**Kick-off: delivery tugger for a components plant**

A components plant wants to stop pushing cartons to its lines by hand. It needs a tape-guided, pipe-frame tugger AGV with a matching cart. We expect to build 300 sets a year.

The plant runs the trains itself and pays for every repair. Its mechanics stock 28 mm steel pipe for their racks and work with hand tools. Bent frame pipes and worn parts should be replaceable on site.

What it must do:

- Carry 150 kg. The usual load is eight cartons, 310 x 370 x 182 mm and 6 kg each.
- Travel at 0.5 m/s, also up a 2% slope, and follow bends of 2 m radius.
- Run 6 hours on a charge and recharge from the mains.
- Follow magnetic floor tape 30 to 50 mm wide, and read station markers beside it.
- Cross dips of 5 mm without losing its drive. The floor is indoors, dry and smooth.

What it must fit:

- The plant's existing carts are towed by a vertical 12 mm pin in a fork 16.2 mm wide, 815 mm above the floor. The tugger pulls those too, and another tugger must be able to haul it from the front.
- On the straight, the train stays within a lane 650 mm wide, castors included. The tugger is at most 1,400 mm long without its tow bar.
- Tugger and empty cart together weigh at most 130 kg.

Safety:

- It stops before it touches an obstacle in its path. Whatever that misses is caught by touch at a creep of 0.2 m/s.
- Emergency stops at both ends, 900 to 1,200 mm high. The assessment follows ISO 3691-4.
- With a flat battery, one person can free it and push it away.

Cost aim: 4,500 euros for tugger and cart, ready to ship.

Our works cuts, folds, presses, welds and machines metal. Regular suppliers cover castings, forgings, extrusions, plastics, rubber, gears, springs, coatings and electronics.

## Design

## What the slope and the high pin demand

Tugger and empty cart should weigh about 100 kg. I reckon with 114 kg, so the laden train is 264 kg. With 3.5% rolling resistance on a 2% slope it needs 264 × 9.81 × 0.055 = 142 N. The cart's share is about 90 N; I use 100 N.

In a 2 m bend the tow bar stands about 44° off the tugger's axis. The pull then has 69 N sideways, 815 mm up: 56 N m that tries to tip the tugger. The pin's height is fixed, so the layout has to cope with it.

## Where to put the driven wheels

A fixed differential pair amidships is the simplest drive. But the hitch lies 510 mm behind the middle, so 69 N gives 35 N m of yaw. Even on a 350 mm track, the wheels would need 100 N against each other. At 180 N each and a friction of 0.48, each passes 86 N, so that layout fails.

One steered driving wheel needs a steering motor and reducer, which the cost aim rules out. I choose two driven wheels in a swivelling box, 215 mm ahead of the middle. Their speed difference steers them. Two free trailing wheels 455 mm behind keep the tail on line. They take 69 × 725/455 = 110 N sideways on 305 N, a friction of 0.36. Four castors carry the corners.

## Keeping 360 N on the drive wheels

The drive hangs on a hinged tray pressed down by two coil springs. Each has 3.5 mm wire and nine active coils, and gives 8.96 N/mm × 25 mm = 224 N. They press 87 mm from the hinge and the wheels stand 200 mm from it, so 195 N of their 448 N arrive there. With the drive's own 165 N, the wheels carry about 360 N.

The hinge height decides the grip. Its pin is 60 mm above the floor and 200 mm behind the wheels, so each newton of traction takes off 0.3 N. At 142 N, 317 N remain, and 0.48 × 317 = 152 N of grip. A hinge at 180 mm, just under the frame, would leave 232 N and only 111 N of grip.

The box also rocks 2.3° each way on a pin in the kingpin's head, so both wheels bear alike.

## Motors that fit between the wheels

Each wheel needs 142 × 0.0625/2 = 4.4 N m. A 60 W gearmotor gives 4 N m at 124 rpm. A 15:24 chain makes that about 6 N m at 77 rpm, or 0.5 m/s on a 125 mm wheel.

Motors in line with their wheels would need over 400 mm of width, since each is 160 mm long. They lie head to tail instead, in a folded box 170 mm wide, and slide in slots to tension the chains. Each wheel runs on two 6003 bearings. The 25 mm kingpin turns in two 6005 bearings.

## Freeing a dead vehicle

A self-locking worm motor turns a cam with 8 mm throw. Its roller pushes the tray 95 mm above the hinge. After a 3.5 mm gap, 12.5 mm of push lifts the wheels 26 mm. It needs about 7 N m of the motor's 15. With a flat battery, a wing nut on a stud does the same by hand.

## A cage the plant can mend

A welded frame is stiff, but a bent member scraps it. I use the plant's own 28 mm pipe with a 0.8 mm wall, held by pressed steel clamps with M6 screws. At 10,800 pairs a year, the tee clamps earn a blanking die. The cross and parallel clamps are laser-cut and then formed.

Brackets, decks, frames and boxes are laser-cut and folded, which needs no tooling at 300 sets. Tray, wheel box and decks are S355; most other sheet is mild steel. Pins, axles and hubs are turned from C45.

## Tow bars and the cart that must not fold

Both ends carry a tow bar with a spherical bearing in each eye; the front one hangs down until needed. Horns on the cart's coupling hold the bar within about 12° of the cart's line, so the bar can't fold against the cart when that pushes.

If the cart snags, the drive's 192 N may act square to the bar: 192 × 0.419 m = 80 N m. A 2 mm wall takes that at 81 MPa. The 0.8 mm pipe would see 178 MPa, too much with shocks, so bars and tow rails are heavy pipe.

The cart uses the same pipe in bonded ASA mouldings. With 7,200 tees a year, a moulding costs less than two pressings, a screw and a nut. The cost aim wins here over easy repair only if the buyer agrees. A 9 mm plywood shelf lies on two heavy pipes, at 735 N × 0.725 m/8 = 67 N m and 67 MPa each.

## Stopping at 300 mm, and at 55 mm

Spring brakes hold 8 N m a wheel, 256 N in all. Braking presses the wheels down, so the tyres pass about 200 N. Down the slope 150 N remain. From 0.5 m/s, 33 J take 0.22 m, plus 25 mm for a 50 ms delay. The sensor's stop field is set to end 300 mm ahead of the bumper.

From 0.2 m/s the same sum gives 48 mm with the switch's travel. A stroke of 50 mm would leave only 2 mm, so the bumper has 55 mm. Much more would push the bar that ties its rods into the turning wheel guards.

The castors swing out to 572 mm. A bar of 396 mm, just inside the beam's ends, would leave 88 mm open on each side, so it is 574 mm wide. A push on its end acts 287 mm off the middle, and the rods are guided over 123 mm. They jam only above a friction of 123/(2 × 287) = 0.21, about twice that of their lined bushes. At full stroke the bar stops on the guides' outer bushes. A ramp on the bumper forces a safety switch open. Stop buttons and bumper switches each have two contacts, in two separate relay loops.

## Energy, boards and cables

Two bought 12 V, 24 Ah lead-acid batteries hold 576 Wh. Six hours at 70 W take 420 Wh. Castors, charger, switches, and the obstacle and marker sensors are also bought.

The tape sensor turns with the wheels, 20 mm above the floor. Its lead and the motor leads lie in one slack loop round the swivel housing, tied at both ends. A lip beside each tyre keeps the loop off it. Every plug on the control box differs in shell or pins.

## Build and service order

The base is clamped first, then the end frames and top rails. Decks with bumpers follow, then the drive frame, and the complete drive unit from below. Castors, boxes, batteries, cables, tow bars and cart come last.

Four M8 bolts release the drive unit once its leads are unplugged. The battery pack comes off whole after four bolts from below.

## Check against the brief

- **Payload 150 kg, eight cartons:** the shelf's pipes carry it by calculation; the cart's bonded joints are to be load-tested, also for creep. The cartons overhang the shelf by up to 49 mm, and the frame alone would let them slide out at the sides. So a removable webbing net is buckled to the posts on each side after loading, with a band across each layer.
- **0.5 m/s and 2% slope:** torque met. Grip is 152 N against 142 N, a thin margin on an assumed friction; to be tested. If the tyres slip, stiffer springs must press them down.
- **2 m bends:** the hitch has 95° each way, so the angle is met. I estimate that the wheels resist about 100 N m of tipping against 56; to be tested.
- **6 hours and mains charging:** a 4 A charger is fitted, but the six hours aren't shown. Steady travel on the level takes 264 × 9.81 × 0.035 × 0.5 = 45 W at the wheels, or 73 W at the motors' 62%, before the electronics. So 70 W on average needs pauses, which the plant must state. The capacity in six hours and after ageing has to be worked out and tested, and larger batteries chosen if it falls short. Using 73% of the charge daily shortens battery life.
- **Tape and markers:** sensors fitted; reading to be tested.
- **5 mm dips:** the drive and trailing wheels follow about 7 mm. In a 5 mm dip the springs ease by 17 N at the drive wheels, which leaves 144 N of grip: ample on the level, but hardly more than the 142 N on the slope; to be tested.
- **Pin and fork:** the fit is met, with a ball 16 mm wide for the 12 mm pin, 815 mm high. A safe hard stop with the plant's own carts is missed: without horns they may fold. Horns must be bolted on beside their forks. Their shape and fixing, and whether the frames bear the load, have to be worked out on those carts.
- **Front towing:** the fit is met, once the other tugger's own rear bar is unbolted to free its fork. But the front bar has no horns, so a hauled tugger may fold against the other in a hard stop; horns for the front knuckle have to be worked out. In a 2 m bend I estimate that about 50 mm remain between the two bumpers; to be tested.
- **Lane 650 mm:** the width fits, 574 mm over the bumper bars and 572 mm with castors swung out. That leaves 38 mm a side for straying from the tape; to be tested.
- **Length 1,400 mm:** met, 1,277 mm over the bumper screws.
- **Mass 130 kg:** estimates run from 100 to 114 kg; to be weighed.
- **Stopping:** missed from full speed. The braking distance fits by calculation, but the bumper can't stop the train from that speed, and the leading infrared sensor can't be relied on to see everything in its path. A safety laser scanner covering the train's width, with a relay for each of its two outputs, must replace it. Its mount and window in the front beam, its plug, the relays' places and its price, which strains the cost aim, have to be worked out. At creep the bumper covers the full width and stops the train with 7 mm to spare by calculation; to be tested, also with a push on the bar's end.
- **Emergency stops:** met, about 1,040 mm high.
- **ISO 3691-4:** to be assessed, above all the scanner's stop field. Stopping takes 245 of its 300 mm; if the scanner's measuring error and any delay beyond 50 ms need more than the other 55 mm, the field must grow.
- **Freeing by one person:** provided; pushing effort to be tested.
- **Repair on site:** met for the tugger's clamped pipes. Missed for the cart's frame, the tow bars and the castor sockets, which are bonded. Chains, castors and trailing wheels come off with hand tools, but the drive tyres are vulcanised to their hubs. I put complete tow bars and drive wheels, and uprights with their sockets, on the list of spares that the plant stocks. Would the buyer accept that, and pay more for a cart frame in steel clamps?
- **4,500 euros:** not costed; parts and work have to be priced before release. Doing without a steering motor, sheet parts without tooling and the moulded cart joints serve it.

The model below doesn't have the scanner, or the horns for the plant's carts and the front bar. These, the battery and cost sums and the buyer's answers on repair hold up its release.

design.py (build123d, millimetres) builds the pieces and their assembly, and ends with product, the parts list, where each made piece names the folder of its shop programs. Its other words: bodies: what moves as one, the first standing still; joins: how the copies of a body hold; joints: a tree, each at 0 in the pose drawn; stops: copies that meet at the end of a range; couples: gears, screws, belts and cables; followers: pushed along until they touch; rolls: how it runs on the floor; springs: their two ends; cables: drawn only; order: each copy with the way it comes from, and how far; show: about six seconds of the product at work; along: threaded on before the wire is fixed; carries: the load of its use; yearly: how many are made in a year; spec: the ratings, loads, sizes and flows of such a product; drives: what moves each axis; tools: tool points with their payload; tolerances: datums, sizes and fits that matter, by piece. Part 1 of 4:

FILE: design.py
"""Pipe-frame tugger AGV with cart. It travels toward -x; the origin is on the floor under the middle of its cage."""
import functools
import math
from contextlib import contextmanager

from build123d import *


# Pipe and its pressed joints
PIPE, PIPE_WALL = 28, 0.8
HEAVY_WALL = 2  # the same system's heavy pipe, under the cart's shelf, in the tow bars and in their clamps
PIPE_R = PIPE / 2
JOINT_T, JOINT_BAND, JOINT_LEG, JOINT_SLIT = 2.5, 32, 64, 3
JOINT_NECK, JOINT_BOLT, JOINT_SEAT = 9.5, 19.5, 33  # the neck's height, the screw, the branch pipe's end
TWIN, TWIN_NECK = 35, 12  # parallel joint
CROWN = PIPE_R + JOINT_T
SADDLE_T, SADDLE_W, SADDLE_HOLES, SADDLE_L, SADDLE_SLIT, SADDLE_PAD = 2.5, 16, 54, 70, 1, 3
SOCKET_D, SOCKET_L, SOCKET_FLOOR, GLUE_GAP = 32, 38, 16, 0.3
COLLAR_D, COLLAR_L, TIE_BUNDLE, TIE_X = 40, 14, 12, (-257, -218, -62, 87)

# Cage
POST_X, POST_Y, TOP_Z, RAIL_Z, INNER_Y = 460, 200, 995, 225, 100
UPRIGHT_X = POST_X - TWIN
POST_FOOT, POST_TOP = RAIL_Z - JOINT_BAND / 2, TOP_Z + JOINT_BAND / 2
UPRIGHT_TOP = {-1: 830, 1: 410}  # by end: -1 leads, 1 trails
MID_Z, TWIN_Z, TWIN_LOW_Z = {-1: 393, 1: 422}, {-1: 780, 1: 388}, 258
TOW_Z, TOP_CROSS_X, CROSS_X = 815, 379, (-171, 141)
FRONT_TIES, REAR_TIES = (TWIN_Z[-1] - 21, TWIN_LOW_Z + 62), (TOW_Z + 21, MID_Z[1] + 60)

# Castors
CASTOR_D, CASTOR_H, CASTOR_TRAIL, CASTOR_HEAD, CASTOR_T = 100, 128, 36, 46, 2.5
CASTOR_TURN = {-1: 30, 1: -50}
PLATE_SIZE, PLATE_HOLES = (100, 85), (80, 60)  # standard castor plate

# Sheet thicknesses
THIN, BEAM_T, SHEET, THICK, WASHER_T = 1.5, 2, 3, 4, 1.6
EDGE_BREAK = 0.3  # on cut edges of sheet
CLINCH = {5: (6.4, 8.7, 2), 6: (8.7, 11, 4)}  # self-clinching nuts by thread: hole, body, height
WELD_NUT_HOLE = 10.5  # DIN 929 M8

# Drive frame and top mount
FRAME_TOP, FRAME_X, FRAME_Y, FRAME_SADDLE_Y = RAIL_Z - PIPE_R - SADDLE_PAD, (-295, 178), 175, 125
MOUNT_TOP = FRAME_TOP - SHEET
MOUNT_UNDER, MOUNT_X, MOUNT_Y = MOUNT_TOP - THICK, (-280, 225), 98
MOUNT_BOLTS = [(x, y) for x in (-222, 95) for y in (-55, 55)]
CABLE_HOLE, PLUG_HOLE, CABLE_X = 20, 35, -143  # a finished lead passes the larger hole with its plug on
SERVICE_HOLE, SERVICE_X, FRAME_WINDOW, MOUNT_WINDOW = 60, -203, (-233, -62), (110, 120)
MARKER_X, MARKER_SCREW_Z, CODE_X, CODE_SCREW_Z = -120, 176, 68, 165
MARKER_SCREWS, CODE_SCREWS, READER_HOLES = 26, 44, 28
MARKER_READER_Z, CODE_FOOT = 40, (-235, 45)
RATING_T = 0.6  # stiff enough for the tumbler

# Suspension and lifter
SWIVEL_X, TRAY_PIVOT, LIFT = -215, (-15, 60), 25  # the pivot lies low: a newton of pull takes only 0.3 N off the wheels
LIFT_TURN = math.degrees(math.asin(LIFT / (TRAY_PIVOT[0] - SWIVEL_X)))
TRAY_Z, TRAY_X, TRAY_RIM = 132, (-62, 165), 158
TRAY_FLOOR = TRAY_Z + SHEET
ARM_PLAY, PIN_PLAY = 0.8, 0.6  # at each side, for the scatter of bent widths and for the coats
ARM_Y, PIN_D, BUSH_D, PIN_GRIP = MOUNT_Y - THICK - 1 - ARM_PLAY, 8, 10, MOUNT_Y + PIN_PLAY  # the grip runs from the middle to each clip
TRAY_Y = ARM_Y - THICK
# At rest the drive wheels carry 360 N, the trailing wheels 305 N, the front castors 155 N and the rear ones 130 N; under a pull of 150 N the front castors keep 50 N
SPRING_D, SPRING_WIRE, SPRING_COILS, SPRING_FREE = 30, 3.5, 9, 91
SPRING_L, SPRING_Y, SPRING_X, SEAT_H = MOUNT_UNDER - TRAY_FLOOR, 50, (-102, 201), 7
JACK_L, JACK_GAP, JACK_SLOT, JACK_SWING = 100, 6, 9, ((-6, 20), (-8, 8))  # a stud between each pair of springs, the air under its nut, and how far it leans in its slot
CAM_X, CAM_Z, CAM_THROW, CAM_GAP, CAM_HUB = 0, 155, 8, 3.5, (41, 12)  # the gap lets the wheels follow a dip of 7
ROLLER_BORE, ROLLER_D, ROLLER_W = 35, 62, 14  # bearing 6007
LIFT_BAR, LIFT_BAR_X = (8, 30), CAM_X - CAM_THROW + ROLLER_D / 2 + CAM_GAP
LIFT_SHAFT_D, LIFT_BUSH_D, LIFTER_DEPTH, LIFTER_HUB, LIFTER_HUB_D = 15, 17, 38, 12, 24
SPRING_PIN_D, SPRING_PIN_L, SPRING_PIN_WALL, SPRING_PIN_CHAMFER, SPRING_PIN_SLOT = 5, 24, 1, 1, 0.6  # ISO 8752
LIFT_PINS = (-MOUNT_Y - LIFTER_DEPTH - LIFTER_HUB / 2, -(ROLLER_W + CAM_HUB[1]) / 2)  # along y: in the motor's hub, and in the cam's
LIFTER_EARS = [(36, 22), (30, -30), (-30, 26)]
LIFTER_CAN = (-42, -24, 48)  # its axis from the output shaft and the flange, and its diameter
SHAFT_D, KEY_W, KEY_L = 12, 4, 14  # DIN 6885 key 4 x 4

# Trailing axle
TRAIL_PIVOT, TRAIL_AXLE_X, TRAIL_D, TRAIL_HUB = (140, 100), 240, 150, 62
TRAIL_STOP, TRAIL_STOP_HOLE, LUG_R, TRAIL_COLLAR = 28, 12, 42, 22  # the collars of its axles widen the track against the cart's pull in a bend

# Swivelling wheel box
WHEEL_D, WHEEL_W, WHEEL_RIM = 125, 32, 100
AXLE_Z = WHEEL_D / 2
BOX_L, BOX_W, BOX_TOP, BOX_BOTTOM = 240, 170, 108, 20
CHAIN_PITCH, CHAIN_ROLLER, CHAIN_LINKS, TEETH, CHAIN_Y = 9.525, 6.35, 36, (15, 24), 100  # ISO 606 06B-1
CHAIN_C = 77.37
GEARHEAD, MOTOR_HOLES, MOTOR_L = 75, 58, 160
AXLE_D, AXLE_COLLAR, AXLE_SPAN, AXLE_STUD = 17, 7, 46, 20
BEARING_GRIP = 0.02  # the middle of N7, for outer rings
HUB_Y, HUB_L, HUB_PILOT, HUB_PCD, SPROCKET_T = 89, 53, 42, 53, 5
GUARD_Y, GUARD_CORNER, GUARD_Z, GUARD_SCREW_Y, GUARD_SCREW_Z = 148, 26, (28, BOX_TOP), 24, (72, 90)
FENCE_L, FENCE_GAP, FENCE_RELIEF, FENCE_CORNER = 92, 3, 2, 6  # a lip on each guard's lid, as high as the tyre, keeps the slack loop off it
KINGPIN_D, KINGPIN_TOP, BEARING_Z, POT_Z, POT_SCREW_Z = 25, 161, 124, 170, 156
KINGPIN_HEAD, KINGPIN_FLANGE, KINGPIN_FOOT = 40, 50, 82
ROCK_Z, ROCK_GAP, YOKE_W, YOKE_Z = 92, 1, 40, 74  # the box rocks on a pin along x, so that both wheels bear alike
YOKE_X = KINGPIN_HEAD / 2 + 1.2 + THICK
ROCK_ARM = (KINGPIN_FLANGE / 2, BOX_TOP + ROCK_GAP - ROCK_Z)  # from the pin to the flange's edge, which stops it
ROCK = round(math.degrees(math.acos((BOX_TOP - ROCK_Z) / math.hypot(*ROCK_ARM)) - math.atan2(*ROCK_ARM)), 2)
HOUSING_D, DRUM_D, DRUM_Z, HOUSING_PCD, POT_FEET = 58, 98, 111, 74, 104
POT_T = 0.5  # the potentiometer's bracket is a leaf: it follows the kingpin's play and only keeps the body from turning
STEER, STOP_R, STOP_HEAD, STOP_GROOVE = 90, 37, 13, (16, 7.5)  # the stop runs in a groove under the drum, out of the cables' reach
STOP_ANGLE = STEER - 2 * math.degrees(math.asin((STOP_GROOVE[0] - STOP_HEAD) / 4 / STOP_R))
LOOP_IN, LOOP_OUT, NOSE_Z, NOSE_GAP = (70, 0), (-45, 54), 83, 28  # where the cables pass the tray, the top of the wheel box and its front
LOOP_R, LOOP_Z, BUNDLE = 96, 115, 15  # the slack loop of the three leads, and their bundle
TIE_BRIDGE, TIE_SLOT, CABLE_TAB = 10, (3, 6), (24, 32)  # a tie passes two slots, and grips the bundle at each end of the loop
TRAY_TIE, BOX_TIE = (LOOP_IN[0], 21, 157), (-8, BOX_W / 2 - SHEET, 84)
GUIDE_X, GUIDE_Z, GUIDE_SIZE, GUIDE_SCREWS = -141, 45, (28, 160, 25), 148
GUIDE_BOARD, GUIDE_BOARD_HOLES, GUIDE_BOARD_Z, GUIDE_CABLE_Y = (22, 136), 128, 8.5, -40

# Decks and bumpers
DECK_Z, DECK_X, DECK_Y, DECK_NECK, DECK_SADDLE_X = RAIL_Z + PIPE_R, (238, 335), 136, 80, (252, 320)
WALL_X, WALL_FOOT, BEAM_X, BEAM_Y, BEAM_Z = 481, 54, 537, 205, (52, 230)
DECK_TOP, WALL_BACK = DECK_Z + THICK, WALL_X - THICK
BEAM_PLUG_X, BEAM_PLUG_D = 505, 10
BUMPER_X, BUMPER_Y, BUMPER_Z, BUMPER_TRAVEL = 635, 287, (35, 105), 55  # the castors swing out to 286
ROD_Y, ROD_Z, ROD_D = 62, 78, 10
ROD_X = (455, BUMPER_X - BEAM_T)  # pushed right in, the striker still clears the turning wheel guards
TUBE_D, TUBE_WALL, TUBE_L, TUBE_SEAT = 16, 2.5, 121, 10  # guides so long that a push on the bar's end doesn't jam it; the bar stops on their outer bushes
TUBE_X, STRIKER = ROD_X[0] + 1, (144, 20)
BUMPER_SPRING, BUMPER_SPRING_L = (1.4, 22, 12, 130), ROD_X[1] - BEAM_X  # wire, outside, coils, free length
SWITCH_SIZE, SWITCH_NOSE, SWITCH_ROLLER, SWITCH_TRAVEL, SWITCH_Z = (50, 30, 16), 22, 12, 6, 106  # compact limit switch; its nose reaches from the roller's axis to its body
SWITCH_HOLES = [(SWITCH_NOSE + 8, -10), (SWITCH_NOSE + 8, 10)]
FINGER_Y, FINGER_W, RAMP, RAMP_RISE = -20, 20, 30, 4.5  # the striker's cam: the contacts open at a rise of 1.5, and are forced open at 3
EYE_Z, EYE_SCREWS, EYE_PLUG, EYE_SIZE = 150, 84, 30, (68, 54, 46)
EYE_STAND = 30  # from the deck's wall: the sensor's face stays 23 behind the bar's when that is pushed right in

# Boxes
CONTROL_X, CONTROL_SIZE, CONTROL_FEET, CONTROL_LIFT = -285, (200, 270, 112), [(x, s * y) for x, y in ((270, 120), (365, 60)) for s in (-1, 1)], 15
CONTROL_Z = DECK_TOP + CONTROL_LIFT
LID_RIM, LID_SCREW_X, LID_SCREW_DROP = 15, 60, 8
# No plug fits another's socket: GX shell, poles, amps a pole, and the place on the wall
PORTS = {"front": (16, 9, 5, (-75, 28)), "left": (20, 10, 5, (-35, 28)), "right": (20, 12, 5, (5, 28)), "swivel": (12, 5, 3, (45, 28)), "markers": (12, 4, 5, (-108, 60)),
         "lifter": (16, 5, 5, (-75, 60)), "rear": (16, 10, 5, (-35, 60)), "charger": (16, 2, 7, (5, 60)), "supply": (25, 2, 20, (45, 60))}
SHELLS = {12: (9.5, 15, 13, 34), 16: (11.5, 19, 17, 39), 20: (13, 24, 21, 45), 25: (15, 30, 26, 52)}  # the socket's thread length, flange and ring, the plug's body and length
MAIN_SWITCH, FUSE, LIFT_SWITCH = (105, 82), (105, 52), (105, 24)
BOARD_SIZE, BOARD_HOLES, BOARD_X, BOARD_Z, BOARD_T = (130, 240), (120, 230), -22, 10, 1.6
BOARD_PLUGS = {"front": (48, -102), "rear": (26, -102), "swivel": (4, -102), "lifter": (48, -62), "left": (48, -18), "right": (48, 26), "supply": (55, 62), "lift switch": (44, 113)}
CHARGER_SIZE, CHARGER_AT = (148, 210, 116), (-288, -8)
BATTERY = (125, 166, 175)  # sealed lead-acid, 12 V 24 Ah; the case takes a pair that is 2 larger each way
CASE_SIZE, CASE_AT, CASE_FLANGE, CASE_LIP, MAT_T, STRAP_W, STRAP_T = (133, 342, 172), (274, 30), 20, 25, 6, 28, 5
MAT_SIZE, MAT_HOLE, CASE_RELIEF = (CASE_SIZE[0] - 6, CASE_SIZE[1] - 6, 4), 14, 12
LINK_FUSE, LINK_FUSE_X = (14, 40, 16), 32
CASE_FEET = [(x, y) for x in DECK_SADDLE_X for y in (-30, 30)]
BATTERY_TOP = THIN + MAT_T + BATTERY[2]
PANEL_SIZE, PANEL_TILT, PANEL_SADDLE_Y, BUTTON_Y = (76, 240, 60), 27, 92, 65

# Tow bars
TOW_REACH, TOW_L, HITCH_TURN = 50, 475, -53.5
FORK_W, FORK_H, FORK_GAP, FORK_ROOT, FORK_BOSS, FORK_BORE = 50, 32, 16.2, 24, 20, 28.3  # the fork takes a ball 16 wide
FORK_MOUTH, FORK_FLARE, FORK_CHAMFER, PIN_HOLE = 20, (60, 68), 1, 12.1  # its lead-ins, and the hole for its 12 mm pin
FORK_TAIL, FORK_SLIT, FORK_SCREW_X = 32, 2, -23  # the clamp behind the pipe
HORN_TIP, HORN_R, HORN_ROOT = (95, 31), 7, 11  # the cart's horns hold the bar nearly in line, so that it can't fold when the cart pushes
TOW_EYE_D, TOW_EYE_FLAT, TOW_EYE_BODY, TOW_EYE_SPIGOT, TOW_EYE_NOSE = 34, 30, 56, 50, 8  # the flats and the body end so far from the ball; the cart's horns bear on the body
BALL_SEAT, BALL_RING, BALL_W, BALL_R = 26, 12, 16, 11.1  # spherical plain bearing ISO 12240-1 K 12
BAR_LEAN = math.degrees(math.asin(PIPE / (TOW_Z - MID_Z[-1])))

# Cart: x runs from its front frame to its rear one
CART_L, CART_W, CART_TURN = 725, 350, -63.5
CART_BARS, CART_TOP = (232, 388, 686, 984), 1282
SLEEVE_R, SLEEVE_RUN, SLEEVE_BRANCH, SLEEVE_SEAT, WEB, WEB_T = 17.2, 46, 48, 16, 44, 3
CORNER_R, ROOT_R = 1.75, 1.2  # the mouldings' inside corners: half a wall, and a third at ribs and beside a post's socket, where more would sink
PIPE_STOP = 1  # a pipe's end stops on that round, so far from its socket's floor
COAT, BOND_LINE = 0.07, 0.1
BORE_R, BORE_DRAFT = PIPE_R + COAT + BOND_LINE, 0.55  # the coated pipe slides through, with room for glue
BASE_Z, BASE_INNER_Y, BLOCK_R, BLOCK_L, BLOCK_WALL, BLOCK_DEPTH = 160, 69, 18, 180, 3.5, 42
BLOCK_SKIRT, BLOCK_FOOT, BLOCK_PART, BLOCK_GUSSET = 117, 101, BASE_Z - TWIN, 50
RECESS_AT, RECESS, DRAIN_X, DRAIN = (106, 137), (76, 28, 3), 134, (14, 9)
PAD, CLAMP_BOLT_Y, CLAMP_Y, CLAMP_WEB, CLAMP_FOOT = (84, 138), (71, 135), (51, 155), 14, -12
SHELF_Z, SHELF_Y, HANGER_Y, STUB_Y = CART_BARS[1] - TWIN, 73, 106, (50, 122)
LINK_Y, LINK_W = 52.5, 36  # each shelf rail hangs between a clamp and a closed link
SHELF_SIZE, SHELF_SADDLE_X, SHELF_SINK = (585, 330, 9), 230, 13.5
CARTON, CARTON_END = (310, 370, 182), 704
NET_ROWS, NET_COLUMNS, NET_BAND, NET_T = (470, 600, 830, 1065), (239, 549), 25, 2  # a band crosses each layer of cartons, between the posts' joints
CART_CASTOR_TURN = -55

CENTRED = (Align.CENTER, Align.CENTER)
UP, DOWN = (*CENTRED, Align.MIN), (*CENTRED, Align.MAX)
X, Y, Z = Vector(1, 0, 0), Vector(0, 1, 0), Vector(0, 0, 1)
SIDES = (-1, 1)


def at(point, z=Z, x=None):
    """A place whose z axis, and x axis if given, point these ways."""
    z = Vector(z)
    return Plane(Vector(point), x or (Y if abs(z.X) > 0.9 else X), z).location


def polar(radius, angle):
    return radius * math.cos(math.radians(angle)), radius * math.sin(math.radians(angle))


def circle_of(diameter, count=4, start=45):
    return [polar(diameter / 2, start + 360 * k / count) for k in range(count)]


def outline(*corners):
    """A face through corners (x, y) or (x, y, radius)."""
    face = Face(Wire.make_polygon([c[:2] for c in corners]))
    for c in corners:
        if len(c) > 2 and c[2]:
            face = face.fillet_2d(c[2], [face.vertices().sort_by_distance((*c[:2], 0))[0]])
    return face if face.normal_at().Z > 0 else -face


def bent(t, *line):
    """The section of sheet t thick that lies to the left of a line of corners, bent to an inside radius of 1 t, or 1.25 t from 3 mm."""
    r = t if t < 3 else 1.25 * t
    points = [Vector(p) for p in line]
    ways = [(b - a).normalized() for a, b in zip(points, points[1:])]
    near, far = [], []
    for p, a, b in zip(points, [ways[0], *ways], [*ways, ways[-1]]):
        q = p + Z.cross(a + b) * (t / (1 + a.dot(b)))
        turn = round(a.cross(b).Z, 6)
        near.append((p.X, p.Y, turn and (r + t if turn > 0 else r)))
        far.append((q.X, q.Y, turn and (r if turn > 0 else r + t)))
    return outline(*near, *far[::-1])


def turned(*corners):
    """A half section (radius, z), standing in the XZ plane."""
    return Plane.XZ * outline(*corners)


def drilled(diameter, depth, points, way=-Z):
    """Plain holes that start at the points and run that way."""
    return [Solid.make_cylinder(diameter / 2, depth, Plane(Vector(p), z_dir=way)) for p in points]


def corners_of(part, inside=True, free=0):
    """The edges at which two faces meet in an inside corner, or else in an outside one. free: the air that there must be before them."""
    faces, found = {}, []
    for face in part.faces():
        for edge in face.edges():
            faces.setdefault(edge, []).append(face)
    for edge, pair in faces.items():
        middle = edge.position_at(0.5)
        a, b = pair[0].normal_at(middle), pair[-1].normal_at(middle)
        if a.get_angle(b) > 5 and part.is_inside(middle + (a - b).normalized() * 0.05) == inside and not (free and part.is_inside(middle + (a + b).normalized() * free)):
            found.append(edge)
    return found


def edge_break(t):
    return min(EDGE_BREAK, t / 5)


def deburred(piece, t):
    """Sheet with its cut edges broken on both faces, but for those inside a seam and round small holes, which no hand meets."""
    with BuildPart() as sheet:
        add(piece)
        chamfer([edge for edge in corners_of(sheet.part, inside=False, free=1) if abs(edge.length - t) > 0.001 and not (edge.is_closed and edge.radius < CABLE_HOLE / 2)], edge_break(t))
    return sheet.part


def pan(length, width, height, t, ends=None, seam=0.3):
    """A folded tray on z = 0 with relieved, open corners; ends: the height of the walls across x, and seam: how far they stay from the others."""
    ends, corner = ends or height, (2 if t < 3 else 2.25) * t + 1
    with BuildPart() as tray:
        extrude(Plane.XZ * bent(t, (-length / 2, ends), (-length / 2, 0), (length / 2, 0), (length / 2, ends)), width / 2 - corner, both=True)
        extrude(Plane.YZ * bent(t, (-width / 2, height), (-width / 2, 0), (width / 2, 0), (width / 2, height)), length / 2 - corner, both=True)
        with Locations(*[(s * (length - t) / 2, 0, corner) for s in SIDES]):
            Box(t, width - 2 * t - 2 * seam, ends - corner, align=UP)
        with Locations(*[(0, s * (width - t) / 2, corner) for s in SIDES]):
            Box(length - 2 * t - 0.6, t, height - corner, align=UP)
    return tray.part


# ---------------------------------------------------------------- pipe system

def make_pipe(length, wall=PIPE_WALL, pins=()):
    with BuildPart() as pipe:
        with BuildSketch():
            Circle(PIPE_R)
            Circle(PIPE_R - wall, mode=Mode.SUBTRACT)
        extrude(amount=length)
        if pins:
            add(cross_holes(*pins), mode=Mode.SUBTRACT)
    return pipe.part


def joint_form(branches, skin, reach):
    """What a joint's half wraps, grown by skin: the through pipe along y, branches along x with a flat neck for each screw; without branches, two pipes side by side."""
    r = PIPE_R + skin
    with BuildPart() as form:
        with Locations(*[(s * TWIN / 2, 0) for s in SIDES] if not branches else [(0, 0)]):
            Cylinder(r, 2 * reach, rotation=(90, 0, 0))
        if not branches:
            Box(TWIN, 2 * reach, 2 * (TWIN_NECK + skin))
        for s in branches:
            neck, ramp = JOINT_NECK + skin, JOINT_SEAT - (PIPE_R - JOINT_NECK) - skin * math.tan(math.pi / 8)
            with BuildPart(mode=Mode.PRIVATE) as branch:
                with BuildSketch(Plane.YZ):
                    Circle(r)
                extrude(amount=s * reach)
                side = outline((0, -r), (s * reach, -r), (s * reach, neck + 10), (s * (ramp + 10), neck + 10), (s * ramp, neck), (0, neck))
                extrude(Plane.XZ * side, 2 * r, both=True, mode=Mode.INTERSECT)
            add(branch.part)
    return form.part


def joint_screws(branches):
    return [s * JOINT_BOLT for s in branches] or [0]


def joint_half(branches, hole):
    """hole: 6.6 in a cap, where the screw passes; 6 in a base, which is tapped."""
    with BuildPart() as half:
        add(joint_form(branches, JOINT_T, JOINT_LEG + 5))
        add(joint_form(branches, 0, JOINT_LEG + 10), mode=Mode.SUBTRACT)
        with Locations((0, 0, JOINT_SLIT)):
            Box(2 * JOINT_LEG, JOINT_BAND, PIPE, align=UP, mode=Mode.INTERSECT)
        add(drilled(hole, PIPE, [(x, 0, PIPE) for x in joint_screws(branches)]), mode=Mode.SUBTRACT)
    return half.part


def make_tee_joint_cap():
    return joint_half((1,), 6.6)


def make_tee_joint_base():
    return joint_half((1,), 6)


def make_cross_joint_cap():
    return joint_half(SIDES, 6.6)


def make_cross_joint_base():
    return joint_half(SIDES, 6)


def make_parallel_joint_cap():
    return joint_half((), 6.6)


def make_parallel_joint_base():
    return joint_half((), 6)


def saddle_form(skin):
    """The section under a saddle, grown by skin; the plate that the pipe lies on is z = 0."""
    r, reach, foot = PIPE_R + skin, SADDLE_L / 2 + 10, SADDLE_SLIT + skin
    half = [(reach, -10), (reach, foot), (r, foot, 2 * SADDLE_T - skin), (r, PIPE_R)]
    with BuildSketch(mode=Mode.PRIVATE) as form:
        add(outline(*half, *[(-x, *rest) for x, *rest in half[::-1]]))
        with Locations((0, PIPE_R)):
            Circle(r)
    return Plane.XZ * form.sketch


def make_pipe_saddle():
    with BuildPart() as strap:  # its tapped feet stand off the plate, so that the screws draw it onto the pipe
        extrude(saddle_form(SADDLE_T), SADDLE_W / 2, both=True)
        extrude(saddle_form(0), SADDLE_W, both=True, mode=Mode.SUBTRACT)
        Box(SADDLE_L, SADDLE_W, 2 * PIPE, align=UP, mode=Mode.INTERSECT)
        add(drilled(6, PIPE, [(s * SADDLE_HOLES / 2, 0, PIPE) for s in SIDES]), mode=Mode.SUBTRACT)
    return strap.part


def make_saddle_pad():
    with BuildPart() as pad:  # it backs thin sheet under a saddle, and keeps the drive frame clear of the joints
        with BuildSketch():
            RectangleRounded(SADDLE_L, SADDLE_W, 2)
            with GridLocations(SADDLE_HOLES, 0, 2, 1):
                Circle(3.3, mode=Mode.SUBTRACT)
        extrude(amount=SADDLE_PAD)
    return pad.part


def make_pipe_socket():
    r, bore = SOCKET_D / 2, PIPE_R + GLUE_GAP / 2
    with BuildPart() as socket:  # tapped M12 for a castor's stem
        revolve(turned((6, 0), (r - 1, 0), (r, 1), (r, SOCKET_L - 0.5), (r - 0.5, SOCKET_L), (bore + 0.4, SOCKET_L), (bore, SOCKET_L - 0.4), (bore, SOCKET_FLOOR), (6, SOCKET_FLOOR)), Axis.Z)
    return socket.part


def make_stop_collar():
    r, bore = COLLAR_D / 2, FORK_BORE / 2
    with BuildPart() as collar:
        revolve(turned((bore, 0), (r - 1, 0), (r, 1), (r, COLLAR_L - 1), (r - 1, COLLAR_L), (bore + 0.5, COLLAR_L), (bore, COLLAR_L - 0.5)), Axis.Z)
        add(drilled(5, r, [(r, 0, COLLAR_L / 2)], -X), mode=Mode.SUBTRACT)
    return collar.part


def tow_eye_section():
    r, spigot, end = TOW_EYE_D / 2, PIPE_R - HEAVY_WALL - GLUE_GAP / 2, TOW_EYE_BODY + TOW_EYE_SPIGOT
    return turned((0, -r), (r - TOW_EYE_NOSE, -r), (r, TOW_EYE_NOSE - r), (r, TOW_EYE_BODY - 1), (r - 1, TOW_EYE_BODY), (spigot, TOW_EYE_BODY), (spigot, end - 1), (spigot - 1, end), (0, end))


def make_tow_eye():
    with BuildPart() as eye:  # one piece from the ball into the pipe, which lies toward +z; it takes the bar's moment when the horns stop it
        revolve(tow_eye_section(), Axis.Z)
        with Locations(*[(0, s * (BALL_RING + TOW_EYE_D) / 2, TOW_EYE_FLAT) for s in SIDES]):
            Box(2 * TOW_EYE_D, TOW_EYE_D, 2 * TOW_EYE_FLAT, align=DOWN, mode=Mode.SUBTRACT)
        Cylinder((BALL_SEAT - BEARING_GRIP) / 2, TOW_EYE_D, rotation=(90, 0, 0), mode=Mode.SUBTRACT)
        add(cross_holes(TOW_EYE_BODY + TOW_EYE_SPIGOT / 2), mode=Mode.SUBTRACT)
    return eye.part


def fork_slot():
    """The room of the tow eye, with its flared mouth."""
    (start, end), far, r = FORK_FLARE, 3 * TOW_REACH, FORK_GAP / 2
    half = [(FORK_ROOT + r, r), (start, r), (end, FORK_MOUTH / 2), (far, FORK_MOUTH / 2)]
    with BuildPart() as slot:
        with BuildSketch(Plane.XZ):
            add(outline(*half, *[(x, -z) for x, z in half[::-1]]))
            with Locations((FORK_ROOT + r, 0)):
                Circle(r)
        extrude(amount=FORK_W, both=True)
    return slot.part


def chamfered_bore(d, length, both=True):
    r, half, c = d / 2, length / 2, FORK_CHAMFER
    return revolved((0, -half), *([(r + c, -half), (r, c - half)] if both else [(r, -half)]), (r, half - c), (r + c, half), (0, half))


def pin_hole():
    return Pos(TOW_REACH, 0, 0) * chamfered_bore(PIN_HOLE, FORK_H, both=False)


def knuckle_profile():
    with BuildSketch(mode=Mode.PRIVATE) as profile:
        Circle(FORK_BOSS)
        with Locations((-FORK_TAIL, 0)):
            Rectangle(FORK_TAIL + TOW_REACH + FORK_W / 2, FORK_H, align=(Align.MIN, Align.CENTER))
        fillet([v for v in profile.vertices() if abs(v.X) < FORK_BOSS and abs(v.Y) > 1], 12)
    return profile.face()


def make_tow_knuckle():
    nose = TOW_REACH + FORK_W / 2
    with BuildPart() as knuckle:  # it is clamped on a rail along y
        extrude(Plane.XZ * knuckle_profile(), FORK_W / 2, both=True)
        with BuildSketch():
            with Locations((TOW_REACH, 0)):
                Circle(FORK_W / 2)
                Rectangle(2 * nose, FORK_W, align=(Align.MAX, Align.CENTER))
        extrude(amount=FORK_H, both=True, mode=Mode.INTERSECT)
        add([Rot(90, 0, 0) * chamfered_bore(FORK_BORE, FORK_W), fork_slot(), pin_hole()], mode=Mode.SUBTRACT)
        Box(FORK_TAIL, FORK_W, FORK_SLIT, align=(Align.MAX, *CENTRED), mode=Mode.SUBTRACT)
        add(drilled(8.5, FORK_H / 2, [(FORK_SCREW_X, 0, 0)], Z) + drilled(8, FORK_H / 2, [(FORK_SCREW_X, 0, 0)]), mode=Mode.SUBTRACT)
    return knuckle.part


COUPLING_SCREWS = [(FORK_SCREW_X, 0, s * FORK_H / 4) for s in SIDES]


def coupling_outline():
    (x, y), r, notch = HORN_TIP, HORN_R, FORK_FLARE[1]
    half = [(-FORK_TAIL, FORK_BOSS, 3), (FORK_ROOT - 10, FORK_BOSS, 12), (TOW_REACH, y + r, 20), (x, y + r), (x, y - r), (notch, y - r, HORN_ROOT)]
    with BuildSketch(mode=Mode.PRIVATE) as shape:
        add(outline(*half, *[(u, -v, *rest) for u, v, *rest in half[::-1]]))
        with Locations(*[(x, s * y) for s in SIDES]):
            Circle(r)
    return shape.face()


def make_cart_coupling():
    with BuildPart() as coupling:  # it is clamped on an upright along z
        extrude(coupling_outline(), FORK_H / 2, both=True)
        add([chamfered_bore(FORK_BORE, FORK_H), fork_slot(), pin_hole()], mode=Mode.SUBTRACT)
        Box(FORK_TAIL, FORK_SLIT, FORK_H, align=(Align.MAX, *CENTRED), mode=Mode.SUBTRACT)
        add(drilled(6.6, FORK_BOSS, COUPLING_SCREWS, Y) + drilled(6, FORK_BOSS, COUPLING_SCREWS, -Y), mode=Mode.SUBTRACT)
    return coupling.part


# ---------------------------------------------------------------- drive frame, suspension and lifter

FRAME_SADDLES = [(x, s * FRAME_SADDLE_Y) for x in CROSS_X for s in SIDES]
MARKER_HOLES = [(MARKER_X + s * MARKER_SCREWS / 2, MARKER_SCREW_Z) for s in SIDES]
CODE_HOLES = [(CODE_X + s * CODE_SCREWS / 2, CODE_SCREW_Z) for s in SIDES]
SIDE_CABLE_HOLE = (-80, -140)


def make_drive_frame():
    front, rear = FRAME_X
    with BuildPart() as frame:
        extrude(Plane.YZ * bent(SHEET, (FRAME_Y, 100), (FRAME_Y, FRAME_TOP), (-FRAME_Y, FRAME_TOP), (-FRAME_Y, 100)), 400, both=True)
        side = outline((front, 220), (front, 162, 8), (-92, 162, 10), (-70, 135, 10), (105, 135, 10), (rear, 180, 10), (rear, 220))
        extrude(Plane.XZ * side, 2 * FRAME_Y, both=True, mode=Mode.INTERSECT)
        add(drilled(9, SHEET, [(*p, FRAME_TOP) for p in MOUNT_BOLTS]), mode=Mode.SUBTRACT)
        add(drilled(6.6, SHEET, [(x + s * SADDLE_HOLES / 2, y, FRAME_TOP) for x, y in FRAME_SADDLES for s in SIDES]), mode=Mode.SUBTRACT)
        add(drilled(PLUG_HOLE, SHEET, [(*SIDE_CABLE_HOLE, FRAME_TOP)]), mode=Mode.SUBTRACT)
        with BuildSketch(Plane.XY.offset(MOUNT_TOP)):  # room for the angle sensor, the cables and the front wing nut
            with Locations((sum(FRAME_WINDOW) / 2, 0)):
                SlotOverall(FRAME_WINDOW[1] - FRAME_WINDOW[0], SERVICE_HOLE)
        extrude(amount=SHEET, mode=Mode.SUBTRACT)
        add(drilled(CLINCH[5][0], SHEET, [(x, -FRAME_Y, z) for x, z in MARKER_HOLES + CODE_HOLES], Y), mode=Mode.SUBTRACT)
    return frame.part


def make_rating_plate():
    with BuildPart() as plate:
        with BuildSketch():
            RectangleRounded(76, 20, 2)
        extrude(amount=RATING_T)
    return plate.part


MOUNT_PINS = [TRAY_PIVOT, TRAIL_PIVOT, (TRAIL_PIVOT[0] - TRAIL_STOP, TRAIL_PIVOT[1])]


def make_top_mount():
    (front, rear), (px, pz), (tx, tz), edge = MOUNT_X, TRAIL_PIVOT, TRAY_PIVOT, 168
    with BuildPart() as mount:
        extrude(Plane.YZ * bent(THICK, (MOUNT_Y, 40), (MOUNT_Y, MOUNT_TOP), (-MOUNT_Y, MOUNT_TOP), (-MOUNT_Y, 40)), 400, both=True)
        with BuildSketch(Plane.XZ):
            add(outline((front, 220), (front, edge, 10), (-62, edge, 12), (tx - 16, tz - 14, 12), (tx + 16, tz - 14, 12), (50, 108, 20), (62, edge, 8), (px - LUG_R, edge, 8), (px - LUG_R, pz), (px + LUG_R, pz),
                        (px + LUG_R, edge, 8), (rear, edge, 8), (rear, 220)))
            with Locations(TRAIL_PIVOT):
                Circle(LUG_R)
        extrude(amount=2 * MOUNT_Y, both=True, mode=Mode.INTERSECT)
        with BuildSketch(Plane.XY.offset(MOUNT_UNDER)):
            with Locations((SERVICE_X, 0)):
                Circle(SERVICE_HOLE / 2)
            with Locations((CABLE_X, 0)):
                Circle(PLUG_HOLE / 2)
            with Locations((CAM_X + 15, 0)):
                RectangleRounded(*MOUNT_WINDOW, 15)
            for x, (ahead, back) in zip(SPRING_X, JACK_SWING):
                with Locations((x + (ahead + back) / 2, 0)):
                    SlotCenterToCenter(back - ahead, JACK_SLOT)
        extrude(amount=THICK, mode=Mode.SUBTRACT)
        add(drilled(WELD_NUT_HOLE, THICK, [(*p, MOUNT_TOP) for p in MOUNT_BOLTS]), mode=Mode.SUBTRACT)
        add(drilled(3, THICK, [(x, s * SPRING_Y, MOUNT_TOP) for x in SPRING_X for s in SIDES]), mode=Mode.SUBTRACT)
        add(drilled(PIN_D, 2 * MOUNT_Y, [(x, -MOUNT_Y, z) for x, z in MOUNT_PINS], Y), mode=Mode.SUBTRACT)
        add(drilled(LIFT_BUSH_D, 2 * MOUNT_Y, [(CAM_X, -MOUNT_Y, CAM_Z)], Y), mode=Mode.SUBTRACT)
        add(drilled(6, THICK, [(CAM_X + x, -MOUNT_Y, CAM_Z + z) for x, z in LIFTER_EARS], Y), mode=Mode.SUBTRACT)
    return mount.part


def make_trailing_arm():
    """Its pivot is the y axis, and the springs stand on its web."""
    px, pz = TRAIL_PIVOT
    top, web, axle = TRAY_FLOOR - pz, SPRING_X[1] - px, (TRAIL_AXLE_X - px, TRAIL_D / 2 - pz)
    with BuildPart() as arm:
        extrude(Plane.YZ.offset(web) * bent(THICK, (ARM_Y, 0), (ARM_Y, top), (-ARM_Y, top), (-ARM_Y, 0)), 22, both=True)
        side = outline((-TRAIL_STOP - 14, 14, 12), (-TRAIL_STOP - 14, -14, 12), (0, -16, 20), (axle[0] + 17, axle[1] - 19, 14), (axle[0] + 17, axle[1] + 14, 14), (web + 22, 14))
        for y in (ARM_Y - THICK, -ARM_Y):
            extrude(Plane.XZ.offset(y) * side, THICK, -Y)
        for d, (x, z) in ((BUSH_D, (0, 0)), (TRAIL_STOP_HOLE, (-TRAIL_STOP, 0)), (12.2, axle)):
            add(drilled(d, 2 * ARM_Y, [(x, -ARM_Y, z)], Y), mode=Mode.SUBTRACT)
        add(drilled(3, THICK, [(web, s * SPRING_Y, top) for s in SIDES]), mode=Mode.SUBTRACT)
    return arm.part


def make_tray():
    """The swivel's axis is its z axis."""
    front, rear = TRAY_X
    with BuildPart() as tray:
        extrude(Plane.YZ * bent(SHEET, (-TRAY_Y, 200), (-TRAY_Y, TRAY_Z), (TRAY_Y, TRAY_Z), (TRAY_Y, 200)), 300, both=True)
        extrude(Plane.XZ * outline((front, 100), (rear, 100), (rear, TRAY_RIM, 4), (front, TRAY_RIM, 9)), 2 * TRAY_Y, both=True, mode=Mode.INTERSECT)
        for d, points in ((HOUSING_D + 0.3, [(0, 0)]), (6.6, circle_of(HOUSING_PCD)), (PLUG_HOLE, [LOOP_IN]),
                          (3, [p for s in SIDES for p in ((0, s * POT_FEET / 2), (SPRING_X[0] - SWIVEL_X, s * SPRING_Y))])):
            add(drilled(d, SHEET, [(*p, TRAY_FLOOR) for p in points]), mode=Mode.SUBTRACT)
    return tray.part


def tie_slots():
    """A pair of slots for a tie round a bundle that runs along y."""
    with BuildSketch(mode=Mode.PRIVATE) as slots:
        with GridLocations(TIE_BRIDGE + TIE_SLOT[0], 0, 2, 1):
            Rectangle(*TIE_SLOT)
    return slots.sketch


def make_cable_tab():
    with BuildPart() as tab:  # it stands on the tray, and the leads are tied to it
        with BuildSketch():
            Rectangle(*CABLE_TAB, align=(Align.CENTER, Align.MIN))
            fillet(vertices().group_by(Axis.Y)[-1], 4)
            with Locations((0, TRAY_TIE[2] - TRAY_FLOOR)):
                add(tie_slots(), mode=Mode.SUBTRACT)
        extrude(amount=SHEET)
    return tab.part


def make_tray_cheek():
    """Drawn flat, in the product's x and z. It reaches from the tray down behind the wheel box to the pivot, and up behind the lift shaft to the lift bar."""
    (px, pz), nose, foot, top = TRAY_PIVOT, SPRING_X[0] - 23, TRAY_FLOOR + 4, TRAY_RIM - 4
    notch, floor, back, horn = (CAM_X - 23, CAM_X + 14), CAM_Z - 11, LIFT_BAR_X + LIFT_BAR[0] + 5, CAM_Z + LIFT_BAR[1] / 2 + 4
    with BuildPart() as cheek:
        with BuildSketch():
            add(outline((nose, foot, 4), (-92, foot, 20), (-56, BOX_TOP + 10, 20), (px - 14, pz - 13, 11), (px + 13, pz - 13, 11), (back, CAM_Z - 25, 20), (back, horn, 4),
                        (notch[1], horn, 4), (notch[1], floor, 6), (notch[0], floor, 6), (notch[0], top, 3), (nose, top, 4)))
            with Locations(TRAY_PIVOT):
                Circle(BUSH_D / 2, mode=Mode.SUBTRACT)
        extrude(amount=THICK)
    return cheek.part


def make_lift_bar():
    with BuildPart() as bar:  # the cam's roller pushes it backward, which raises the wheels
        Box(*LIFT_BAR, 2 * TRAY_Y, align=UP)
    return bar.part


def make_pivot_pin():
    r, grip, end = PIN_D / 2 - 0.025, PIN_GRIP, PIN_GRIP + 3.5
    half = [(r, grip), (3, grip), (3, grip + 0.75), (r, grip + 0.75), (r, end - 0.6), (r - 0.6, end), (0, end)]  # DIN 6799 groove 6
    with BuildPart() as pin:
        revolve(turned(*[(x, -z) for x, z in half[::-1]], *half), Axis.Z)
    return pin.part


def coil(outside, wire, length):
    with BuildPart() as spring:
        Cylinder(outside / 2, length, align=UP)
        Cylinder(outside / 2 - wire, length, align=UP, mode=Mode.SUBTRACT)
    return spring.part


def make_suspension_spring():
    return coil(SPRING_D, SPRING_WIRE, SPRING_L)


def make_spring_seat():
    r = SPRING_D / 2 - SPRING_WIRE - 0.6
    with BuildPart() as seat:
        revolve(turned((1.7, 0), (r, 0), (r, SEAT_H - 2), (r - 2, SEAT_H), (1.7, SEAT_H)), Axis.Z)
    return seat.part


def cross_holes(*levels):
    return drilled(SPRING_PIN_D, 2 * CAM_HUB[0], [(0, -CAM_HUB[0], z) for z in levels], Y)


def lift_cam_section():
    """A hub, the seat of the roller, and a DIN 471 groove for 35."""
    seat, hub, half = ROLLER_BORE / 2 + 0.005, CAM_HUB[0] / 2, ROLLER_W / 2
    return turned((0, -half - CAM_HUB[1]), (hub - 1, -half - CAM_HUB[1]), (hub, 1 - half - CAM_HUB[1]), (hub, -half), (seat, -half), (seat, half), (16.5, half), (16.5, half + 1.6), (seat, half + 1.6),
                  (seat, half + 4.6), (seat - 0.7, half + 5.3), (0, half + 5.3)).moved(Pos(CAM_THROW, 0, 0))


def make_lift_cam():
    with BuildPart() as cam:  # its shaft is the z axis, and its throw lies toward +x
        revolve(lift_cam_section(), Axis((CAM_THROW, 0, 0), Z))
        Cylinder(LIFT_SHAFT_D / 2, 4 * ROLLER_W, mode=Mode.SUBTRACT)
        add(cross_holes(LIFT_PINS[1]), mode=Mode.SUBTRACT)
    return cam.part


def plain_shaft(d, start, end):
    r = d / 2 - 0.02
    return revolved((0, start), (r - 0.6, start), (r, start + 0.6), (r, end - 0.6), (r - 0.6, end), (0, end))


def make_lift_shaft():
    with BuildPart() as shaft:  # it runs in a bush in each side of the mount, so the motor gives only torque
        add(plain_shaft(LIFT_SHAFT_D, -MOUNT_Y - LIFTER_DEPTH - LIFTER_HUB, MOUNT_Y + 6))
        add(cross_holes(*LIFT_PINS), mode=Mode.SUBTRACT)
    return shaft.part


def make_marker_bracket():
    with BuildPart() as bracket:  # it hangs from its screws, which lie on the x axis
        drop = MARKER_READER_Z - MARKER_SCREW_Z
        with BuildSketch():
            with Locations((0, drop / 2 - 2)):
                RectangleRounded(42, 22 - drop, 3)
        extrude(amount=SHEET)
        add(drilled(5.5, SHEET, [(s * MARKER_SCREWS / 2, 0, SHEET) for s in SIDES]), mode=Mode.SUBTRACT)
        add(drilled(4.5, SHEET, [(s * READER_HOLES / 2, drop, SHEET) for s in SIDES]), mode=Mode.SUBTRACT)
    return bracket.part


def make_code_bracket():
    (y, z), wall = CODE_FOOT, -FRAME_Y
    with BuildPart() as bracket:
        extrude(Plane.YZ * bent(BEAM_T, (y - 14, z), (y + 22, z), (wall, 132), (wall, CODE_SCREW_Z + 10)), 33, both=True)
        add(drilled(5.5, BEAM_T, [(s * CODE_SCREWS / 2, wall, CODE_SCREW_Z) for s in SIDES], -Y), mode=Mode.SUBTRACT)
        add(drilled(4.5, BEAM_T, [(s * READER_HOLES / 2, y, z) for s in SIDES], Z), mode=Mode.SUBTRACT)
    return bracket.part


# ---------------------------------------------------------------- swivel and wheel box

def make_swivel_housing():
    r, drum, seat, top, bore, mouth = HOUSING_D / 2, DRUM_D / 2, BEARING_Z, BEARING_Z + 27, (47 - BEARING_GRIP) / 2, KINGPIN_FLANGE / 2 + 1
    with BuildPart() as housing:  # two 6005 bearings, and a DIN 472 groove for 47; the cables wind round its drum
        revolve(turned((mouth + 0.5, DRUM_Z), (drum - 0.5, DRUM_Z), (drum, DRUM_Z + 0.5), (drum, TRAY_Z), (r, TRAY_Z), (r, top - 1), (r - 1, top), (20.5, top), (20.5, seat + 24),
                       (bore, seat + 24), (bore, seat), (24.75, seat), (24.75, seat - 1.85), (bore, seat - 1.85), (bore, seat - 4.5), (mouth, seat - 7), (mouth, DRUM_Z + 0.5)), Axis.Z)
        add(drilled(6, 11, [(*p, TRAY_Z) for p in circle_of(HOUSING_PCD)]), mode=Mode.SUBTRACT)
        with BuildSketch(Plane.XY.offset(DRUM_Z)):  # the groove's ends are the steering stops
            SlotArc(Edge.make_circle(STOP_R, start_angle=270 - STOP_ANGLE, end_angle=270 + STOP_ANGLE), STOP_GROOVE[0])
        extrude(amount=STOP_GROOVE[1], mode=Mode.SUBTRACT)
    return housing.part


def make_kingpin():
    r, head, flange, under, clip = KINGPIN_D / 2, KINGPIN_HEAD / 2, KINGPIN_FLANGE / 2, BOX_TOP + ROCK_GAP, BEARING_Z + 24
    with BuildPart() as pin:  # DIN 471 groove for 25; the potentiometer's shaft enters its top
        revolve(turned((0, KINGPIN_FOOT), (head - 1, KINGPIN_FOOT), (head, KINGPIN_FOOT + 1), (head, under), (flange, under), (flange, under + 4.5), (flange - 0.5, under + 5), (15, under + 5), (15, BEARING_Z), (r, BEARING_Z),
                       (r, clip), (11.95, clip), (11.95, clip + 1.3), (r, clip + 1.3), (r, clip + 3), (r - 0.7, clip + 3.7), (7, clip + 3.7), (7, KINGPIN_TOP - 0.5), (6.5, KINGPIN_TOP),
                       (3.05, KINGPIN_TOP), (3.05, KINGPIN_TOP - 18), (0, KINGPIN_TOP - 18)), Axis.Z)
        add(drilled(PIN_D, 2 * head, [(head, 0, ROCK_Z)], -X) + drilled(6, ROCK_Z - KINGPIN_FOOT, [(0, 0, ROCK_Z)]) + drilled(4, 7, [(7, 0, POT_SCREW_Z)], -X), mode=Mode.SUBTRACT)
    return pin.part


def make_rocker_yoke():
    top = BOX_TOP - SHEET
    with BuildPart() as yoke:  # it hangs under the top of the wheel box, round the kingpin's head
        extrude(Plane.XZ * bent(THICK, (-YOKE_X, top), (-YOKE_X, YOKE_Z), (YOKE_X, YOKE_Z), (YOKE_X, top)), YOKE_W / 2, both=True)
        add(drilled(BUSH_D, 2 * YOKE_X, [(YOKE_X, 0, ROCK_Z)], -X) + drilled(9, THICK, [(0, 0, YOKE_Z)], Z), mode=Mode.SUBTRACT)
    return yoke.part


def make_rocker_pin():
    return plain_shaft(PIN_D, -YOKE_X - 2, YOKE_X + 2)


def make_potentiometer_bracket():
    foot, leg, top = POT_FEET / 2 + 7, POT_FEET / 2 - 12, POT_Z - POT_T
    with BuildPart() as bracket:
        extrude(Plane.YZ * bent(POT_T, (-foot, TRAY_FLOOR), (-leg, TRAY_FLOOR), (-leg, top), (leg, top), (leg, TRAY_FLOOR), (foot, TRAY_FLOOR)), 11, both=True)
        add(drilled(8.3, POT_T, [(0, 0, POT_Z)]) + drilled(3.4, POT_T, [(0, s * POT_FEET / 2, TRAY_FLOOR + POT_T) for s in SIDES]), mode=Mode.SUBTRACT)
    return bracket.part


MOTOR_SCREWS = [(-CHAIN_C + a * MOTOR_HOLES / 2, AXLE_Z + b * MOTOR_HOLES / 2) for a in SIDES for b in SIDES]
GUARD_SCREWS = [(s * GUARD_SCREW_Y, z) for s in SIDES for z in GUARD_SCREW_Z]

def make_wheel_box():
    with BuildPart() as box:
        add(at((0, 0, BOX_TOP), -Z) * pan(BOX_L, BOX_W, BOX_TOP - BOX_BOTTOM, SHEET))
        for s in SIDES:  # each motor rises into a slot, and slides along x to tension its chain
            with BuildSketch(Plane((0, s * BOX_W / 2, 0), (-s, 0, 0), (0, s, 0))):
                with Locations(*MOTOR_SCREWS):
                    SlotOverall(8.5, 5.5)
                with Locations((-CHAIN_C, AXLE_Z - 30)):
                    SlotCenterToCenter(60, 32, rotation=90)
                with Locations((0, AXLE_Z)):
                    Circle(6.1)
            extrude(amount=-SHEET, mode=Mode.SUBTRACT)
            add(drilled(CLINCH[5][0], SHEET, [(s * BOX_L / 2, y, z) for y, z in GUARD_SCREWS], -s * X), mode=Mode.SUBTRACT)
        add(drilled(CABLE_HOLE, SHEET, [(-BOX_L / 2, 0, NOSE_Z)], X), mode=Mode.SUBTRACT)
        extrude(Plane(BOX_TIE, Z, Y) * tie_slots(), SHEET, mode=Mode.SUBTRACT)
        for d, points in ((KINGPIN_HEAD + 2, [(0, 0)]), (8.5, [(0, -STOP_R)]), (PLUG_HOLE, [LOOP_OUT])):
            add(drilled(d, SHEET, [(*p, BOX_TOP) for p in points]), mode=Mode.SUBTRACT)
    return box.part


def make_wheel_guard():
    end, side, corner, (low, high) = BOX_L / 2, -GUARD_Y + THIN, GUARD_CORNER, GUARD_Z
    inner = -NOSE_GAP / 2
    with BuildPart() as guard:
        extrude(Plane.XY.offset(low) * bent(THIN, (end, inner), (end, side + corner), (end - corner, side), (corner - end, side), (-end, side + corner), (-end, inner)), high - low, Z)
        add(drilled(5.5, 2 * BOX_L, [(-BOX_L, -GUARD_SCREW_Y, z) for z in GUARD_SCREW_Z], X), mode=Mode.SUBTRACT)
    return guard.part


def make_guard_lid():
    end, side, fence = BOX_L / 2 + 1, -GUARD_Y + 0.5, -HUB_Y - HUB_L + WHEEL_W + FENCE_GAP
    notch, root, top = FENCE_L / 2 + FENCE_RELIEF, fence + 2 * THIN, AXLE_Z + WHEEL_D / 2 - GUARD_Z[1]
    half = [(end, -BOX_W / 2 - 0.5, 2), (end, side + GUARD_CORNER + 0.5, 2), (end - GUARD_CORNER - 0.5, side, 2), (notch, side), (notch, root)]
    with BuildPart() as lid:  # it covers the chain, and the tyre stands in its notch
        extrude(outline(*half, *[(-x, *rest) for x, *rest in half[::-1]]), THIN, Z)
        extrude(Plane.YZ * bent(THIN, (fence, top), (fence, 0), (root + THIN, 0)), FENCE_L / 2, both=True)
        fillet(lid.edges().filter_by(Axis.Y).group_by(Axis.Z)[-1], FENCE_CORNER)
        with BuildSketch():
            with Locations(*[(s * (notch - FENCE_RELIEF / 2), root - 0.5) for s in SIDES]):
                SlotCenterToCenter(2, FENCE_RELIEF, rotation=90)
        extrude(amount=THIN, mode=Mode.SUBTRACT)
    return lid.part


def make_stub_axle(collar=AXLE_COLLAR):
    r, clip = AXLE_D / 2, collar + AXLE_SPAN
    with BuildPart() as axle:  # M12 stud with its relief, two 6003 seats, DIN 471 groove for 17
        revolve(turned((0, -AXLE_STUD), (4.8, -AXLE_STUD), (6, 1.2 - AXLE_STUD), (6, -4.7), (4.7, -4.7), (4.7, -2), (6, -2), (6, 0), (10.8, 0), (10.8, collar), (r, collar), (r, clip), (8.1, clip), (8.1, clip + 1.1),
                       (r, clip + 1.1), (r, clip + 2.8), (r - 0.7, clip + 3.5), (0, clip + 3.5)), Axis.Z)
    return axle.part


def make_trailing_stub_axle():
    return make_stub_axle(TRAIL_COLLAR)


HUB_SEAT = BOX_W / 2 + AXLE_COLLAR - HUB_Y  # where the inner bearing stands in the hub
HUB_FACE = CHAIN_Y + SPROCKET_T / 2 - HUB_Y


def make_wheel_hub():
    rim, tread, clip, bore = WHEEL_RIM / 2 - 0.05, HUB_L - WHEEL_W, HUB_SEAT + AXLE_SPAN, (35 - BEARING_GRIP) / 2
    with BuildPart() as hub:  # two 6003 bearings, and a DIN 472 groove for 35
        revolve(turned((15, 0), (HUB_PILOT / 2 - 0.6, 0), (HUB_PILOT / 2 - 0.1, 0.5), (HUB_PILOT / 2 - 0.1, HUB_FACE), (31.3, HUB_FACE), (31.3, tread), (rim - 1, tread), (rim, tread + 1), (rim, HUB_L - 1), (rim - 1, HUB_L),
                       (18, HUB_L), (bore, HUB_L - 0.5), (bore, clip + 1.6), (18.5, clip + 1.6), (18.5, clip), (bore, clip), (bore, HUB_SEAT), (15, HUB_SEAT)), Axis.Z)
        add(drilled(5, 13, [(*p, HUB_FACE) for p in circle_of(HUB_PCD)], Z), mode=Mode.SUBTRACT)
    return hub.part


def make_bearing_spacer():
    return coil(34.7, 2.35, AXLE_SPAN - 20)


def make_drive_tyre():
    with BuildPart() as tyre:
        half, r = WHEEL_W / 2, WHEEL_D / 2
        revolve(turned((WHEEL_RIM / 2, -half), (r, -half, 5), (r, half, 5), (WHEEL_RIM / 2, half)), Axis.Z)
    return tyre.part


def pitch_radius(teeth):
    return CHAIN_PITCH / 2 / math.sin(math.pi / teeth)


def sprocket_face(teeth):
    """ISO 606 tooth form; a roller's seat lies on +x."""
    p, seat, flank, span = pitch_radius(teeth), 0.505 * CHAIN_ROLLER + 0.05, 0.12 * CHAIN_ROLLER * (teeth + 2), math.radians(70 - 45 / teeth) - 0.1
    foot, centre = Vector(p - seat * math.cos(span), seat * math.sin(span)), Vector(p - (seat + flank) * math.cos(span), (seat + flank) * math.sin(span))
    rise = math.degrees(3.2 / flank)
    belly, tip = (centre + (foot - centre).rotate(Axis.Z, a) for a in (rise / 2, rise))
    other = lambda v: Vector(v.X, -v.Y)
    gap = [Edge.make_three_point_arc(other(tip), other(belly), other(foot)), Edge.make_three_point_arc(other(foot), (p - seat, 0), foot), Edge.make_three_point_arc(foot, belly, tip),
           Edge.make_line(tip, other(tip).rotate(Axis.Z, 360 / teeth))]
    return Face(Wire([e.rotate(Axis.Z, 360 * k / teeth) for k in range(teeth) for e in gap]))


def chain_pins():
    """The rollers' places, with the small sprocket at the origin and the large one on +x."""
    (r1, r2), (n1, n2) = map(pitch_radius, TEETH), TEETH
    a = math.degrees(math.asin((r1 - r2) / CHAIN_C))
    run, wrap, large = CHAIN_C * math.cos(math.radians(a)) / CHAIN_PITCH, n2 * (0.5 - a / 180), Vector(CHAIN_C, 0)
    return [Vector(polar(r1, 90 - a)) + Vector(polar(k * CHAIN_PITCH, -a)) if k < run else
            large + Vector(polar(r2, 90 - a - (k - run) * 360 / n2)) if k < run + wrap else
            large + Vector(polar(r2, a - 90)) - Vector(polar((k - run - wrap) * CHAIN_PITCH, a)) if k < 2 * run + wrap else
            Vector(polar(r1, a - 90 - (k - 2 * run - wrap) * 360 / n1)) for k in range(CHAIN_LINKS)]


def mesh_angle(centre, teeth):
    """How far a sprocket at that place on the chain's x axis is turned to take a roller."""
    p = min((pin - Vector(centre, 0) for pin in chain_pins()), key=lambda v: abs(v.length - pitch_radius(teeth)))
    return math.degrees(math.atan2(p.Y, p.X)) % (360 / teeth)


def make_wheel_sprocket():
    with BuildPart() as sprocket:
        extrude(sprocket_face(TEETH[1]), SPROCKET_T, Z)
        add(drilled(HUB_PILOT, SPROCKET_T, [(0, 0, 0)], Z) + drilled(5.3, SPROCKET_T, [(*p, 0) for p in circle_of(HUB_PCD)], Z), mode=Mode.SUBTRACT)
    return sprocket.part


def make_guide_bracket():
    wall, nose, half = -BOX_L / 2 - THIN, GUIDE_X - GUIDE_SIZE[0] / 2 - 3, GUIDE_SIZE[1] / 2
    with BuildPart() as bracket:
        extrude(Plane.XZ * bent(THIN, (nose, GUIDE_Z - GUIDE_SIZE[2]), (nose, GUIDE_Z), (wall, GUIDE_Z), (wall, GUARD_SCREW_Z[1] + 12)), half, both=True)
        with BuildSketch(Plane.YZ.offset(wall)):  # slots set the sensor's height
            with Locations(*GUARD_SCREWS):
                SlotOverall(11, 5.5, rotation=90)
            with Locations((0, NOSE_Z + NOSE_GAP / 2)):  # the way of the sensor's cable
                RectangleRounded(NOSE_GAP, 2 * NOSE_GAP + 6, 5)
        extrude(amount=-THIN, mode=Mode.SUBTRACT)
        add(drilled(3.4, THIN, [(GUIDE_X, s * GUIDE_SCREWS / 2, GUIDE_Z) for s in SIDES], Z) + drilled(10, THIN, [(GUIDE_X, GUIDE_CABLE_Y, GUIDE_Z)], Z), mode=Mode.SUBTRACT)
    return bracket.part


def make_guide_sensor_case():
    width, length, height = GUIDE_SIZE
    with BuildPart() as case:
        with BuildSketch():
            RectangleRounded(width, length, 3)
        extrude(amount=height)
        with BuildSketch(Plane.XY.offset(1.5)):
            RectangleRounded(width - 4, GUIDE_BOARD[1] + 3, 1.5)
        extrude(amount=height, mode=Mode.SUBTRACT)
        with Locations(*[(0, s * GUIDE_BOARD_HOLES / 2, 0) for s in SIDES]):
            Cylinder(3.5, GUIDE_BOARD_Z, align=UP)
        add(drilled(2.3, GUIDE_BOARD_Z, [(0, s * GUIDE_BOARD_HOLES / 2, 0) for s in SIDES], Z) + drilled(2.3, 12, [(0, s * GUIDE_SCREWS / 2, height) for s in SIDES]), mode=Mode.SUBTRACT)
    return case.part


def bare_board(size, holes):
    with BuildPart() as board:
        Box(*size, BOARD_T, align=UP)
        add(drilled(3.2, BOARD_T, [(*p, BOARD_T) for p in holes]), mode=Mode.SUBTRACT)
    return board.part


GUIDE_BOARD_SCREWS = [(0, s * GUIDE_BOARD_HOLES / 2) for s in SIDES]
BOARD_SCREWS = [(a * BOARD_HOLES[0] / 2, b * BOARD_HOLES[1] / 2) for a in SIDES for b in (-1, 0, 1)]


def make_guide_board():
    return bare_board(GUIDE_BOARD, GUIDE_BOARD_SCREWS)


def make_control_board():
    return bare_board(BOARD_SIZE, BOARD_SCREWS)


# ---------------------------------------------------------------- decks and bumpers, drawn at the +x end

DECK_SADDLES = [(x, s * INNER_Y) for x in DECK_SADDLE_X for s in SIDES]
DECK_SCREWS = [(x, y + s * SADDLE_HOLES / 2) for x, y in DECK_SADDLES for s in SIDES]
SWITCH_AT, SWITCH_X = at((WALL_BACK, FINGER_Y + SWITCH_ROLLER / 2, SWITCH_Z), -X, Y), WALL_BACK - SWITCH_SIZE[2] / 2
EYE_FEET, EYE_FLANGE = [(WALL_X, s * EYE_SCREWS / 2, EYE_Z) for s in SIDES], (EYE_SCREWS + 12, EYE_SIZE[1], 4)
